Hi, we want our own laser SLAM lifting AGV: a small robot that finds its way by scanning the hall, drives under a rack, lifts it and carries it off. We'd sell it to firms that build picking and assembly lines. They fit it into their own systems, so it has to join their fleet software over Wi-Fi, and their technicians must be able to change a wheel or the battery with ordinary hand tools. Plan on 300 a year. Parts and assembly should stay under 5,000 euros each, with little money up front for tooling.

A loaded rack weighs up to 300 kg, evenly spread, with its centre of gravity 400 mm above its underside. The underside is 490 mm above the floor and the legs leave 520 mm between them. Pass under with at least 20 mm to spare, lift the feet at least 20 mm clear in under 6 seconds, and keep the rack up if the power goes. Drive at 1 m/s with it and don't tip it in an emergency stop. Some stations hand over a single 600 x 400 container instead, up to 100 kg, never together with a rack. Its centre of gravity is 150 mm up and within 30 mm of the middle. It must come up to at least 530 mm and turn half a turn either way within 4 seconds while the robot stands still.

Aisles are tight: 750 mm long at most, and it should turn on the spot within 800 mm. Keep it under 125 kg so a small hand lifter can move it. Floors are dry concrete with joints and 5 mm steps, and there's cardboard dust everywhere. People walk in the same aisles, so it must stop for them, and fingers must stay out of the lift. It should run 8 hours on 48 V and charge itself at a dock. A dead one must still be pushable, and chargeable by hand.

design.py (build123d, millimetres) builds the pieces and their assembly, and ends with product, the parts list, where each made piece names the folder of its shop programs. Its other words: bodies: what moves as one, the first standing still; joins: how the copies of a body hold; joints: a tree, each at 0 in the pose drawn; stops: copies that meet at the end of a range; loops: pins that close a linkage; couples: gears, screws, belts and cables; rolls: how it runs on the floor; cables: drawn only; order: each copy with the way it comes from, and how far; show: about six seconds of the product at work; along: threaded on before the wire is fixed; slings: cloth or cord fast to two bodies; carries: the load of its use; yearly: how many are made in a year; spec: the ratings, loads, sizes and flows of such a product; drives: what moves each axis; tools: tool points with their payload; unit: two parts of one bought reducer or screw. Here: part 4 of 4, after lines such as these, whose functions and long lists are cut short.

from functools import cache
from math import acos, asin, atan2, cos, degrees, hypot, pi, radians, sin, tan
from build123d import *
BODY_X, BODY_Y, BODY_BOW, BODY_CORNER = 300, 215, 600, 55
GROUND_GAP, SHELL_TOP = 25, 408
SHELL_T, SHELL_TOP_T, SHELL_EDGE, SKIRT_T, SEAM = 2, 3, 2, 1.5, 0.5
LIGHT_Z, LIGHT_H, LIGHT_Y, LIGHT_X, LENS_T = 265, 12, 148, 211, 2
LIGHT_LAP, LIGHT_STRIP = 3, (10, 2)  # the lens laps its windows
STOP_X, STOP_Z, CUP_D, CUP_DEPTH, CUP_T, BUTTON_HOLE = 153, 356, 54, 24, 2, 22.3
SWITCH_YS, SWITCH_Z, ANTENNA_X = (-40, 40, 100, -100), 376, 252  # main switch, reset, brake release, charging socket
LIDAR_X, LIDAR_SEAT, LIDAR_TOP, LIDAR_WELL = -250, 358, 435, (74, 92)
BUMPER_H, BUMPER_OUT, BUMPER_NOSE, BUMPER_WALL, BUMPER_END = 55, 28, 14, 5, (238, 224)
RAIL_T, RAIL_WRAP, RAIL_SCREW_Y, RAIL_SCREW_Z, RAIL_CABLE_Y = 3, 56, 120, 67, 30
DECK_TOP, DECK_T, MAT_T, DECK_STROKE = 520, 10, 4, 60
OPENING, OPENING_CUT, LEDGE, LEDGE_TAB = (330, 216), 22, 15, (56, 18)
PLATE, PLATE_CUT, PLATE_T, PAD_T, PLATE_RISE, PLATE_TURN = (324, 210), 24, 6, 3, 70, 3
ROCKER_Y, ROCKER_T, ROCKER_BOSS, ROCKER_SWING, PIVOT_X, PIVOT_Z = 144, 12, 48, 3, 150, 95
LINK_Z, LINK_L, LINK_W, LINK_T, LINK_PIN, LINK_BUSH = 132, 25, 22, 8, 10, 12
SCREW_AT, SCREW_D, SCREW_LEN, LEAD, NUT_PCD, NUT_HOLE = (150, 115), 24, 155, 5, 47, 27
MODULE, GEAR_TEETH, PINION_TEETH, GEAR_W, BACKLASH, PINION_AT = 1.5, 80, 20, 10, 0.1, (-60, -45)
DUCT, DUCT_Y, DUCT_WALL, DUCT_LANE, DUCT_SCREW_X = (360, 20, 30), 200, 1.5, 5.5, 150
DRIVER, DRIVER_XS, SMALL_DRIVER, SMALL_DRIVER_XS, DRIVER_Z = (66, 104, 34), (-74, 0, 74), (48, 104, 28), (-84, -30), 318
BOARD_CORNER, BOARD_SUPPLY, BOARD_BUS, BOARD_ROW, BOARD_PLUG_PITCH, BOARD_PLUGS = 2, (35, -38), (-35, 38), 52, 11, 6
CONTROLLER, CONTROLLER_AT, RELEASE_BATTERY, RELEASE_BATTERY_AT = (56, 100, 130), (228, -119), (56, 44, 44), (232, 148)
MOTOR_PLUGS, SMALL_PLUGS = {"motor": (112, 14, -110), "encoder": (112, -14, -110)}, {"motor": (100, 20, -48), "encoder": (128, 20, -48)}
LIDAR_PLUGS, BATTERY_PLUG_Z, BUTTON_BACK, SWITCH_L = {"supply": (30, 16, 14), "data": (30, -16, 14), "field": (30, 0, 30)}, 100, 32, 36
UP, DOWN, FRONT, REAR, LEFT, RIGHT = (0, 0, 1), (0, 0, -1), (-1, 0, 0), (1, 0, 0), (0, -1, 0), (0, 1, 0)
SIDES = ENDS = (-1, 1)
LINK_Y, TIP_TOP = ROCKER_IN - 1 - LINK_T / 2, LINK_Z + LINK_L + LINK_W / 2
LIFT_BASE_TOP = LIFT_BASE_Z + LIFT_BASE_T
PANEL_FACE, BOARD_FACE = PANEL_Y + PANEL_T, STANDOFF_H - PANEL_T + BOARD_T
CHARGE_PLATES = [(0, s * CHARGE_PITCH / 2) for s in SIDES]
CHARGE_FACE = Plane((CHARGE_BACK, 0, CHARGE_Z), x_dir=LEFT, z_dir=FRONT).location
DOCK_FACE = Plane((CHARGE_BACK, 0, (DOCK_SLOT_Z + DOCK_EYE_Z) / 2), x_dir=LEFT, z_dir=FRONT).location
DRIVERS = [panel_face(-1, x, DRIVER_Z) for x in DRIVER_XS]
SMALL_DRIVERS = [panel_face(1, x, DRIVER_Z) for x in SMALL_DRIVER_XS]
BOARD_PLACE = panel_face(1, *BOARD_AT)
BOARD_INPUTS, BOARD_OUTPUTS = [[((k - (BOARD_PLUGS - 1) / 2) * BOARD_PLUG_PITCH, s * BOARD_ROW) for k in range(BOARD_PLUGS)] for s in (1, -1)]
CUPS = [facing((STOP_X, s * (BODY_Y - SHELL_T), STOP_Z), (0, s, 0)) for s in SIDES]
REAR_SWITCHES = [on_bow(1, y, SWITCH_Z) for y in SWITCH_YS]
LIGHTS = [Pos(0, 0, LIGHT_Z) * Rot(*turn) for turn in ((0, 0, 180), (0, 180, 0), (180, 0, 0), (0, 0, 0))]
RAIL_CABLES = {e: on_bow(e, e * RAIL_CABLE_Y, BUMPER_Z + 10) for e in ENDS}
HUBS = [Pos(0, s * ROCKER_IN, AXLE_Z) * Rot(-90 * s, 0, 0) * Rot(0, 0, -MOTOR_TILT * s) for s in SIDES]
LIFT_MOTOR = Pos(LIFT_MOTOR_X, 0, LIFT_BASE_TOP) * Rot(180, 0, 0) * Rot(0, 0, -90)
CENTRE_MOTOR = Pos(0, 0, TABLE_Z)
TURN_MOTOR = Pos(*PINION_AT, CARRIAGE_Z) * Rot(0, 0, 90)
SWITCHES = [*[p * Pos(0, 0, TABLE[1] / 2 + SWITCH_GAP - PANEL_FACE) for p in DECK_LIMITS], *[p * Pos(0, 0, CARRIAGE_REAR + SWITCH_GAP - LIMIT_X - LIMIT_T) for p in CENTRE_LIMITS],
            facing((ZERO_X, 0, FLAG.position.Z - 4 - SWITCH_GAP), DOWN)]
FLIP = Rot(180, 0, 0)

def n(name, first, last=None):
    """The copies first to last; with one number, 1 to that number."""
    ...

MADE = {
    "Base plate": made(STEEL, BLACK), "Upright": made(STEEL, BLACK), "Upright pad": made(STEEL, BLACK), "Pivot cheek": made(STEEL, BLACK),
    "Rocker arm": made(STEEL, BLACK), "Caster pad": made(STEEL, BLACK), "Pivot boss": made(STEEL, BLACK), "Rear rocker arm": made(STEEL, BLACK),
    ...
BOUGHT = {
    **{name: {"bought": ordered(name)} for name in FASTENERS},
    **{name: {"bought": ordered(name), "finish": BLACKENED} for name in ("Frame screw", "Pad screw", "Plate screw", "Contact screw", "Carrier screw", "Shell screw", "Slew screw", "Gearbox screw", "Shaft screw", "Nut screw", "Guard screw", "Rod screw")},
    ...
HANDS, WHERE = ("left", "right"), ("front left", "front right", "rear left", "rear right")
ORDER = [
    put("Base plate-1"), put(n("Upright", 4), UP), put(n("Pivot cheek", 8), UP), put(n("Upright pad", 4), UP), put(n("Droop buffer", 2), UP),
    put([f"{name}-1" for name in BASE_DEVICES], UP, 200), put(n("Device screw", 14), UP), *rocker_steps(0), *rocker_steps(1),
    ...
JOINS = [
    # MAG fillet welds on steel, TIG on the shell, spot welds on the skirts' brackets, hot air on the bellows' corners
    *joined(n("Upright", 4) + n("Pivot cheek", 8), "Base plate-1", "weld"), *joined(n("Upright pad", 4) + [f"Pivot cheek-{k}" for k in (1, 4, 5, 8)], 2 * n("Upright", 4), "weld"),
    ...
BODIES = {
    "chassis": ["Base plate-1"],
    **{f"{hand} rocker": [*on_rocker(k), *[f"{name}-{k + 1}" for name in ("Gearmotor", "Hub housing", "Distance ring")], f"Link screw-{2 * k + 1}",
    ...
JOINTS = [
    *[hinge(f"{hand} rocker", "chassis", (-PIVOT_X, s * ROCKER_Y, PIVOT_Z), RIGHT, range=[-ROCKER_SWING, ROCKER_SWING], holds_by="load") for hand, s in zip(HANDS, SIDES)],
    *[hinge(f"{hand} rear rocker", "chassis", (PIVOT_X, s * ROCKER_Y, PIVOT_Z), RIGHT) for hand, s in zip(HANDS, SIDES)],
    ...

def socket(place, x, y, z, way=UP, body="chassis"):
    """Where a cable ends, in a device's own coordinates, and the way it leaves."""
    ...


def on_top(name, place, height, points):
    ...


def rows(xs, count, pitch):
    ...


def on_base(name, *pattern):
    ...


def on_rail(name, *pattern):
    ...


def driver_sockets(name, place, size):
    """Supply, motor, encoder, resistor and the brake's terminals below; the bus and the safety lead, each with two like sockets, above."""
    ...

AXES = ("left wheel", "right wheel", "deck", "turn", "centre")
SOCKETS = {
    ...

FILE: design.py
    **on_base("Sounder", [0], 1, 0), **on_base("Brake resistor", [-44], 1, 0),
    **on_rail("Safety relay", (-15, 0, 15), 4, 16), **on_rail("Network switch", [0], 3, 20), **on_rail("Converter", [0], 2, 40), **on_rail("Logic terminals", [0], 7, 9),
    **on_top("controller", Pos(*CONTROLLER_AT, LIFT_BASE_TOP), CONTROLLER[2] + 3, rows([0], 6, 15)),
    **on_top("board output", BOARD_PLACE, BOARD_FACE, BOARD_OUTPUTS), **on_top("board input", BOARD_PLACE, BOARD_FACE, BOARD_INPUTS),
    "board supply": socket(BOARD_PLACE, *BOARD_SUPPLY, BOARD_FACE), "board bus": socket(BOARD_PLACE, *BOARD_BUS, BOARD_FACE),
    **{key: s for name, place, size in zip(AXES, DRIVERS + SMALL_DRIVERS, 3 * [DRIVER] + 2 * [SMALL_DRIVER]) for key, s in driver_sockets(name, place, size).items()},
    **{f"{name} {port}": socket(place, x + 15, y, z - 7, REAR, body) for name, place, body in zip(AXES, [*HUBS, LIFT_MOTOR], ("left rocker", "right rocker", "chassis")) for port, (x, y, z) in MOTOR_PLUGS.items()},
    **{f"{name} {port}": socket(place, x, y + 8, z, RIGHT, body) for name, place, body in (("turn", TURN_MOTOR, "carriage"), ("centre", CENTRE_MOTOR, "deck")) for port, (x, y, z) in SMALL_PLUGS.items()},
    **{f"proximity switch {k}": socket(place, 0, 0, SWITCH_L, UP, body) for k, (place, body) in enumerate(zip(SWITCHES, ("chassis", "chassis", "deck", "deck", "carriage")), 1)},
    **{f"main switch {k}": socket(REAR_SWITCHES[0], 0, s * 10, -BUTTON_BACK, DOWN) for k, s in enumerate(SIDES, 1)}, "reset button": socket(REAR_SWITCHES[1], 0, 0, -BUTTON_BACK, DOWN),
    **on_top("brake release", REAR_SWITCHES[2] * FLIP, BUTTON_BACK, rows([0], 3, 6)), **on_top("charging socket", REAR_SWITCHES[3] * FLIP, BUTTON_BACK, rows((-5, 5), 1, 0)),
    **{f"stop button {k}": socket(cup, 10, 0, CUP_T - CUP_DEPTH - BUTTON_BACK + 6, REAR) for k, cup in enumerate(CUPS, 1)},
    **{f"bumper switch {k}": socket(RAIL_CABLES[e], 0, 0, RAIL_T + 2, DOWN) for k, e in enumerate(ENDS, 1)},
    **{f"light {k}": socket(light, LIGHT_X + 5, BODY_Y - SHELL_T - LIGHT_STRIP[1], 0, LEFT) for k, light in enumerate(LIGHTS, 1)},
    **{f"lidar {port}": socket(Pos(LIDAR_X, 0, LIDAR_SEAT), x + 8, y, z, REAR) for port, (x, y, z) in LIDAR_PLUGS.items()},
    "charge minus": socket(CHARGE_FACE, -3, CHARGE_PLATES[0][1], -7.5, FRONT), "charge plus": socket(CHARGE_FACE, *CHARGE_PLATES[1], -9, DOWN),
    "docking sensor": socket(DOCK_FACE, 0, 0, -10, DOWN), "antenna": socket(Pos(ANTENNA_X, 0, SHELL_TOP), 0, 0, -12, DOWN)}


def cable(d, colour, start, end, *way):
    """From socket to socket through points on its way: (x, y, z) on the chassis, (x, y, z, body), or (x, y, z, body, heading)."""
    (first, a, out), (last, b, back) = SOCKETS[start], SOCKETS[end]
    points = [a, *[Vector(p[:3]) for p in way], b]
    legs = [(q - p).normalized() for p, q in zip(points, points[1:])]
    headings = [out, *[(*p, None, None)[4] or (u + v).normalized() for p, u, v in zip(way, legs, legs[1:])], -back]
    bodies = [first, *[(*p, "chassis")[3] for p in way], last]
    return {"d": d, "finish": f"{colour} rubber", "through": [[body, [round(v, 1) for v in p], [round(v, 3) for v in h]] for body, p, h in zip(bodies, points, headings)]}


def in_duct(side, lane, start, end):
    """Straight along the left (-1) or right (1) duct, from x to x. Its lanes count from the floor up, three abreast."""
    y, z = side * (DUCT_Y + DUCT_LANE * (lane % 3 - 1)), LIFT_BASE_TOP + DUCT_WALL + DUCT_LANE * (lane // 3 + 1)
    return [(x, y, z, "chassis", REAR if end > start else FRONT) for x in (start, end)]


# Rails. 48 V, 20 Ah, 40 A: battery, main fuse, main switch; from there through the contactor to the drivers' pole of the power
#   terminals, and past it to the logic pole. There each branch has its fuse: 20 A a large driver, 7.5 A a small one, 5 A the
#   converter. The precharge module fills the drivers through 22 ohm (2.4 A) for 0.5 s before it passes the contactor's coil current.
#   24 V, 5 A: the converter, through fused terminals to controller, lidar, network switch, safety relay, release battery and
#   interface board. 5 V, 0.5 A: the interface board's own regulator.
# Charging, 15 A. The charge plates reach the main fuse through the charge relay, and are dead until it closes at the dock. The
#   charging socket goes straight to the main fuse, so a hand charger wakes a flat battery, with the main switch on or off.
# Motors. Left wheel, right wheel and deck: 400 W, 11 A, 30 A peak, each on its 15 A driver. Turn and centre lift: 100 W, 3 A,
#   9 A peak, each on its 5 A driver. The motor cable carries the brake's pair from the driver's brake output; the encoder has its own.
#   The right wheel's driver switches the braking resistor for the common rail. One CAN bus joins controller and drivers.
# Stops. Both stop buttons, both bumper switches, the lidar's two OSSD outputs and the reset button go to the safety relay. Its safety
#   leads carry both STO channels and the brakes' 24 V from driver to driver: a stop takes the torque off and drops all five brakes,
#   whatever the 48 V rail or the controller does. A further pair of contacts drops the contactor, whose mirror contact must be
#   back before a reset counts. The lidar's protective field reaches 800 ahead of the bumper (510 to brake from 1.2 m/s with 300 kg, 120 of
#   delay); while deck or plate move it spans the 200 degrees that the bellows leaves free, and sounder and lights warn behind.
#   Backward and at the dock the robot creeps at 0.15 m/s, and stops in 14.
# Brake release. Held down, its button feeds both wheels' brakes from the release battery, so that a dead robot can be pushed.
# Sensors. Lidar: Ethernet, through the network switch. The centre plate's two limits, turn zero, the deck's two limits and the docking
#   sensor: inputs 1 to 6 of the interface board, which reports over RS-485 and switches lights, sounder and charge relay.
#   On the board each pin-out has its own plug: supply JST VH 2-pole, RS-485 JST PH 4-pole, outputs JST XH 2-pole, inputs JST XH 3-pole.
# Ways. No fixed cable crosses the lift or passes through the belt's loop: they run in the two ducts, along the lift base's ends, or
#   tied to uprights and cheeks. Those to rockers, deck and carriage are drag-chain cable, tied at both ends of a free loop, which is
#   drawn at its longest; the lift base lies between the lift's loops and the belt. All cables
# Each cover's leads part at a plug; ties and these plugs are left off
CABLES = [
    # 48 V from the battery, through fuse, main switch and contactor
    cable(6, "red", "battery plus", "main fuse 1", (106, -1, 101)),
    cable(6, "red", "main fuse 3", "main switch 1", (228, 61, 192), (266, 36, 326), (240, -18, 354)),
    cable(6, "red", "main switch 2", "contactor 6", (243, -24, 375), (261, 44, 325), (256, 70, 206)),
    cable(6, "red", "contactor 1", "power terminals 12", (228, 27, 113), (215, 5, 112)),
    cable(4, "red", "contactor 4", "power terminals 11", (242, 25, 111)),
    cable(4, "red", "contactor 2", "precharge module 4", (222, 42, 110), (190, 17, 85)),
    cable(4, "red", "precharge module 2", "power terminals 8", (164, 17, 96), (195, -41, 90)),
    cable(6, "black", "battery minus", "power terminals 5", (115, 0, 108)),
    # Charging, at the dock and by hand
    cable(5, "red", "charge plus", "charge relay 2", (-269, -149, 211), (-260, -174, 224), *in_duct(-1, 2, -175, 175), (190, -203, 227), (244, -200, 220), (259, -101, 150)),
    cable(5, "red", "charge relay 3", "main fuse 2", (219, 20, 96)),
    cable(5, "black", "charge minus", "power terminals 7", (-273, 36, 181), (-273, -37, 192), (-271, -148, 222), (-203, -196, 230), *in_duct(-1, 0, -175, 175), (257, -189, 218), (229, -112, 176)),
    cable(5, "red", "charging socket 1", "main fuse 4", (232, -74, 360), (263, 15, 326), (240, 63, 204)),
    cable(5, "black", "charging socket 2", "power terminals 9", (236, -59, 340), (287, -71, 208)),
    # Drivers and the braking resistor
    cable(7, "black", "power terminals 1", "deck driver supply", (171, -88, 108), (111, -135, 150), (59, -184, 186)),
    cable(7, "black", "power terminals 2", "right wheel driver supply", (162, -122, 134), (116, -152, 148), (8, -182, 181), (-27, -173, 213)),
    cable(7, "black", "power terminals 3", "left wheel driver supply", (178, -97, 127), (98, -152, 172), (-37, -183, 215)),
    cable(5, "black", "power terminals 4", "centre driver supply", (193, 30, 116), (124, 141, 144), (35, 179, 207)),
    cable(5, "black", "power terminals 6", "turn driver supply", (156, 123, 127), (66, 168, 196)),
    cable(4, "white", "right wheel driver resistor", "brake resistor 1", (-13, -174, 225), (-22, -160, 183), (-31, -25, 120)),
    # Motors with their brakes, and encoders
    cable(7, "orange", "left wheel motor", "left wheel driver motor", (229, -80, 180), (195, -140, 202), (77, -162, 198), (-39, -183, 240)),
    cable(5, "green", "left wheel encoder", "left wheel driver encoder", (192, -55, 150), (128, -156, 164), (53, -158, 201), (-12, -178, 211)),
    cable(7, "orange", "right wheel motor", "right wheel driver motor", (179, -66, 117), (97, -161, 169), (80, -167, 185)),
    cable(5, "green", "right wheel encoder", "right wheel driver encoder", (197, -99, 131), (89, -165, 167)),
    cable(7, "orange", "deck motor", "deck driver motor", (259, 175, 319), (267, 142, 244), (270, -7, 237), (199, -63, 242), (184, -168, 240), (137, -182, 233), (109, -183, 241)),
    cable(5, "green", "deck encoder", "deck driver encoder", (206, 151, 358), (197, 136, 383), (193, 4, 341), (195, -141, 304), (187, -157, 254)),
    cable(5, "black", "centre motor", "centre driver motor", (106, 54, 292, "deck"), (128, 46, 312, "deck"), (158, 24, 296, "deck"), (197, 84, 233), (198, 146, 233), (188, 170, 232), (96, 185, 236)),
    cable(5, "black", "centre encoder", "centre driver encoder", (116, 69, 300, "deck"), (129, 85, 300, "deck"), (200, 84, 240), (200, 134, 241), (198, 146, 239), (182, 169, 235), (92, 169, 227)),
    cable(5, "black", "turn motor", "turn driver motor", (-136, -14, 324, "deck"), (-206, 24, 222), (-202, 70, 200), (-180, 141, 194), (-74, 171, 190), (-67, 183, 215)),
    cable(5, "black", "turn encoder", "turn driver encoder", (-146, -10, 324, "deck"), (-214, 28, 222), (-213, 42, 207), (-172, 145, 206), (-80, 168, 193), (-68, 175, 212)),
    # 24 V
    cable(5, "black", "power terminals 10", "converter 2", (213, 16, 143), (256, 89, 223), (251, 193, 225), *in_duct(1, 0, 175, -175), (-192, 193, 231), (-228, 162, 250), (-230, 162, 338), (-240, 139, 346)),
    cable(5, "grey", "converter 1", "logic terminals 4", (-238, 100, 348), (-224, 123, 337)),
    cable(4, "grey", "logic terminals 6", "board supply", (-202, 142, 291), *in_duct(1, 4, -175, -10)),
    cable(4, "grey", "logic terminals 5", "controller 2", (-209, 114, 311), (-224, -24, 348), (-208, -160, 292), *in_duct(-1, 4, -175, 175), (196, -160, 281), (184, -177, 370)),
    cable(4, "grey", "logic terminals 3", "lidar supply", (-211, 92, 286)),
    cable(4, "grey", "logic terminals 2", "network switch 3", (-220, 0, 341)),
    cable(4, "grey", "logic terminals 1", "safety relay 12", (-239, -6, 339)),
    # Ethernet, CAN, RS-485 and the antenna
    cable(5, "blue", "lidar data", "network switch 2", (-193, -26, 366), (-196, -54, 348)),
    cable(5, "blue", "network switch 1", "controller 1", (-204, -160, 333), *in_duct(-1, 5, -175, 175), (207, -178, 264), (189, -179, 367), (214, -164, 377)),
    cable(3, "purple", "controller 4", "deck driver bus 2", (193, -168, 367)),
    cable(3, "purple", "deck driver bus 1", "right wheel driver bus 2", (46, -184, 396), (35, -184, 401), (25, -184, 394)),
    cable(3, "purple", "right wheel driver bus 1", "left wheel driver bus 2", (-26, -187, 394), (-37, -187, 401), (-48, -186, 395)),
    cable(3, "purple", "left wheel driver bus 1", "turn driver bus 2", (-230, -123, 332), (-227, -9, 346), (-227, 125, 333)),
    cable(3, "purple", "turn driver bus 1", "centre driver bus 2", (-71, 171, 396), (-57, 163, 401), (-43, 171, 396)),
    cable(4, "grey", "controller 6", "board bus", (266, 2, 392), (221, 136, 343), (146, 191, 325)),
    cable(3, "black", "antenna", "controller 5", (258, -23, 376)),
    # Stop circuit: inputs
    cable(4, "yellow", "stop button 1", "safety relay 9", (194, -167, 316), *in_duct(-1, 8, 120, -175), (-199, -208, 260), (-223, -154, 347)),
    cable(4, "yellow", "stop button 2", "safety relay 7", (208, 177, 289), *in_duct(1, 2, 140, -175), (-197, 135, 274), (-243, 10, 341)),
    cable(4, "yellow", "bumper switch 1", "safety relay 3", (-283, -76, 203), (-278, -59, 347)),
    cable(4, "yellow", "bumper switch 2", "safety relay 1", (260, -86, 100), (260, -173, 222), (200, -198, 234), *in_duct(-1, 1, 175, -175), (-194, -198, 239), (-216, -154, 314), (-242, -138, 346)),
    cable(4, "yellow", "reset button", "safety relay 5", (206, -32, 343), (196, -160, 311), (195, -195, 254), *in_duct(-1, 7, 175, -175), (-202, -179, 286), (-225, -143, 350)),
    cable(4, "yellow", "lidar field", "safety relay 8", (-192, -14, 379)),
    # Stop circuit: outputs
    cable(4, "yellow", "safety relay 10", "left wheel driver safety 1", (-204, -148, 355)),
    cable(4, "yellow", "left wheel driver safety 2", "right wheel driver safety 1", (-37, -172, 397)),
    cable(4, "yellow", "right wheel driver safety 2", "deck driver safety 1", (37, -172, 397)),
    cable(4, "yellow", "safety relay 11", "turn driver safety 2", (-210, 0, 349), (-198, 147, 378)),
    cable(4, "yellow", "turn driver safety 1", "centre driver safety 2", (-66, 174, 391), (-48, 174, 391)),
    cable(4, "yellow", "safety relay 2", "precharge module 1", (-249, -138, 348), (-216, -157, 298), *in_duct(-1, 3, -175, 175), (212, -183, 232), (269, -159, 221), (218, -49, 166), (174, -25, 85)),
    cable(4, "yellow", "precharge module 3", "contactor 3", (213, 16, 97), (232, 52, 110)),
    cable(4, "yellow", "safety relay 6", "controller 3", (-231, -129, 346), (-202, -166, 292), *in_duct(-1, 6, -175, 175), (200, -183, 270), (224, -159, 378)),
    # Release of the wheels' brakes
    cable(4, "grey", "logic terminals 7", "release battery 1", (-219, 159, 293), (-208, 195, 228), *in_duct(1, 1, -175, 175), (199, 195, 237)),
    cable(3, "grey", "release battery 2", "brake release 3", (234, 169, 325)),
    cable(3, "grey", "brake release 1", "left wheel driver brake", (266, 13, 362), (233, -128, 361), (185, -166, 349), (65, -204, 273), (-24, -171, 247)),
    cable(3, "grey", "brake release 2", "right wheel driver brake", (231, 14, 343), (204, -133, 358), (112, -189, 266), (11, -167, 242)),
    # Switches and the docking sensor
    cable(3, "black", "proximity switch 1", "board input 5", (44, 193, 365)),
    cable(3, "black", "proximity switch 2", "board input 4", (24, 188, 340)),
    cable(3, "black", "proximity switch 3", "board input 1", (143, -29, 369, "deck"), (158, -24, 324, "deck"), (192, 70, 245), (190, 82, 238), (197, 146, 245), (201, 159, 261), (156, 179, 336)),
    cable(3, "black", "proximity switch 4", "board input 2", (152, -22, 324, "deck"), (193, 54, 250), (195, 70, 249), (200, 113, 249), (197, 146, 249), (103, 178, 310)),
    cable(3, "black", "proximity switch 5", "board input 3", (99, 35, 362, "deck"), (154, -14, 324, "deck"), (198, 70, 253), (200, 98, 263), (197, 146, 253), (173, 163, 321)),
    cable(3, "black", "docking sensor", "board input 6", (-275, 137, 239), *in_duct(1, 5, -175, -20), (1, 187, 268)),
    # Lights, sounder and the charge relay's coil
    cable(3, "grey", "light 4", "board output 1", (139, 192, 258)),
    cable(3, "grey", "light 3", "board output 2", (200, -180, 258), (192, -31, 248), (199, 115, 272), (172, 175, 260)),
    cable(3, "grey", "light 2", "board output 6", (-208, 198, 261), *in_duct(1, 8, -160, 0)),
    cable(3, "grey", "light 1", "board output 5", (-275, -139, 252), (-244, 5, 229), (-195, 62, 244), (-194, 135, 234), *in_duct(1, 3, -175, 10), (36, 194, 252)),
    cable(3, "grey", "sounder 1", "board output 4", (-33, 42, 139), (-10, 181, 190), (38, 181, 243), (56, 184, 264)),
    cable(3, "grey", "charge relay 1", "board output 3", (196, 24, 73), (162, 132, 133), (62, 174, 204)),
]

product = {
    "name": "Laser SLAM lifting AGV",
    "yearly": 300,
    "pieces": {**{name: {"folder": name.lower().replace(" ", "_"), **piece} for name, piece in MADE.items()}, **BOUGHT},
    "bodies": BODIES,
    "joins": JOINS,
    "joints": JOINTS,
    "loops": [{"between": [f"{hand} link", f"{hand} rear rocker"], "at": [0, s * LINK_Y, LINK_Z + LINK_L], "axis": RIGHT} for hand, s in zip(HANDS, SIDES)],
    "stops": [{"joint": f"{hand} rocker", "at": e * ROCKER_SWING, "between": [f"{piece}-{k + 1}", f"{buffer}-{k + 1}"]}
              for k, hand in enumerate(HANDS) for e, piece, buffer in ((1, "Rocker arm", "Droop buffer"), (-1, "Stop tab", "Rocker buffer"))],
    "couples": [
        {"follows": "front left screw", "drive": "deck lift", "ratio": -360 / LEAD, "between": ["Lead screw-1", "Lead nut-1"], "unit": True},
        *[{"follows": f"{WHERE[k]} screw", "drive": "front left screw", "between": [f"Screw pulley-{k + 1}", "Screw pulley-1"], "belt": "Belt-1"} for k in (1, 2, 3)],
        {"follows": "motor pulley", "drive": "front left screw", "between": ["Motor pulley-1", "Screw pulley-1"], "belt": "Belt-1"},
        *[{"follows": f"{hand} idler", "drive": "motor pulley", "between": [f"Idler roller-{k + 1}", "Motor pulley-1"], "belt": "Belt-1", "crossed": True} for k, hand in enumerate(HANDS)],
        {"follows": "centre screw", "drive": "centre lift", "ratio": -360 / LEAD, "between": ["Centre ball screw-1", "Centre ball nut-1"], "unit": True},
        {"follows": "turn pinion", "drive": "centre turn", "ratio": -GEAR_TEETH / PINION_TEETH, "between": ["Turn pinion-1", "Turn gear-1"]}],
    "drives": [
        *[{"joint": f"{hand} wheel", "by": [f"Gearmotor-{k + 1}", f"Gearmotor output-{k + 1}"], "rated": 22, "peak": 45, "speed": 900, "brake": True} for k, hand in enumerate(HANDS)],
        {"joint": "deck lift", "by": ["Gearmotor-3", "Gearmotor output-3"], "rated": 4500, "peak": 6500, "speed": 12, "brake": True},  # limited by the driver's current
        {"joint": "centre lift", "by": ["Small gearmotor-1", "Small gearmotor output-1"], "rated": 1500, "peak": 3000, "speed": 20, "brake": True},  # limited by the driver's current
        {"joint": "centre turn", "by": ["Small gearmotor-2", "Small gearmotor output-2"], "rated": 11, "peak": 24, "speed": 90, "brake": True}],
    # The centre plate takes its load within 40 of its axis.
    "tools": [{"on": "Deck mat-1", "at": [0, -(OPENING[1] / 2 + 10), DECK_TOP], "payload_kg": 300}, {"on": "Centre pad-1", "at": [0, 0, DECK_TOP + PLATE_RISE], "payload_kg": 100}],
    "rolls": {"along": FRONT, "wheels": [*[[f"{hand} wheel", f"Tyre-{k + 1}"] for k, hand in enumerate(HANDS)], *[[f"{where} caster wheel", f"Caster wheel-{k + 1}"] for k, where in enumerate(WHERE)]]},
    "slings": [[wall, "chassis", "deck"] for wall in n("Bellows wall", 4)],
    "cables": CABLES,
    "order": ORDER,
    "carries": [{"on": ["Deck mat-1"], "newtons": 2950}, {"on": ["Centre pad-1"], "newtons": 980}],
    "show": [{"move": {"centre turn": -PLATE_TURN}, "seconds": 0.4}, {"move": {"centre lift": -PLATE_RISE, "deck lift": -DECK_STROKE}, "seconds": 1.2}, {"move": {"roll": 450}, "seconds": 1.4},
             {"move": {"deck lift": 0}, "seconds": 1}, {"move": {"centre lift": 0}, "seconds": 0.9}, {"move": {"centre turn": 180 - PLATE_TURN}, "seconds": 1.5}, {"move": {"roll": 0, "centre turn": 0}, "seconds": 1.4}],
    "spec": {"grams": 110000, "size": [2 * (BODY_X + BUMPER_OUT), None, DECK_TOP + PLATE_RISE], "volts": 48, "watts": 110, "run_hours": 8},  # watts: the mean draw
}
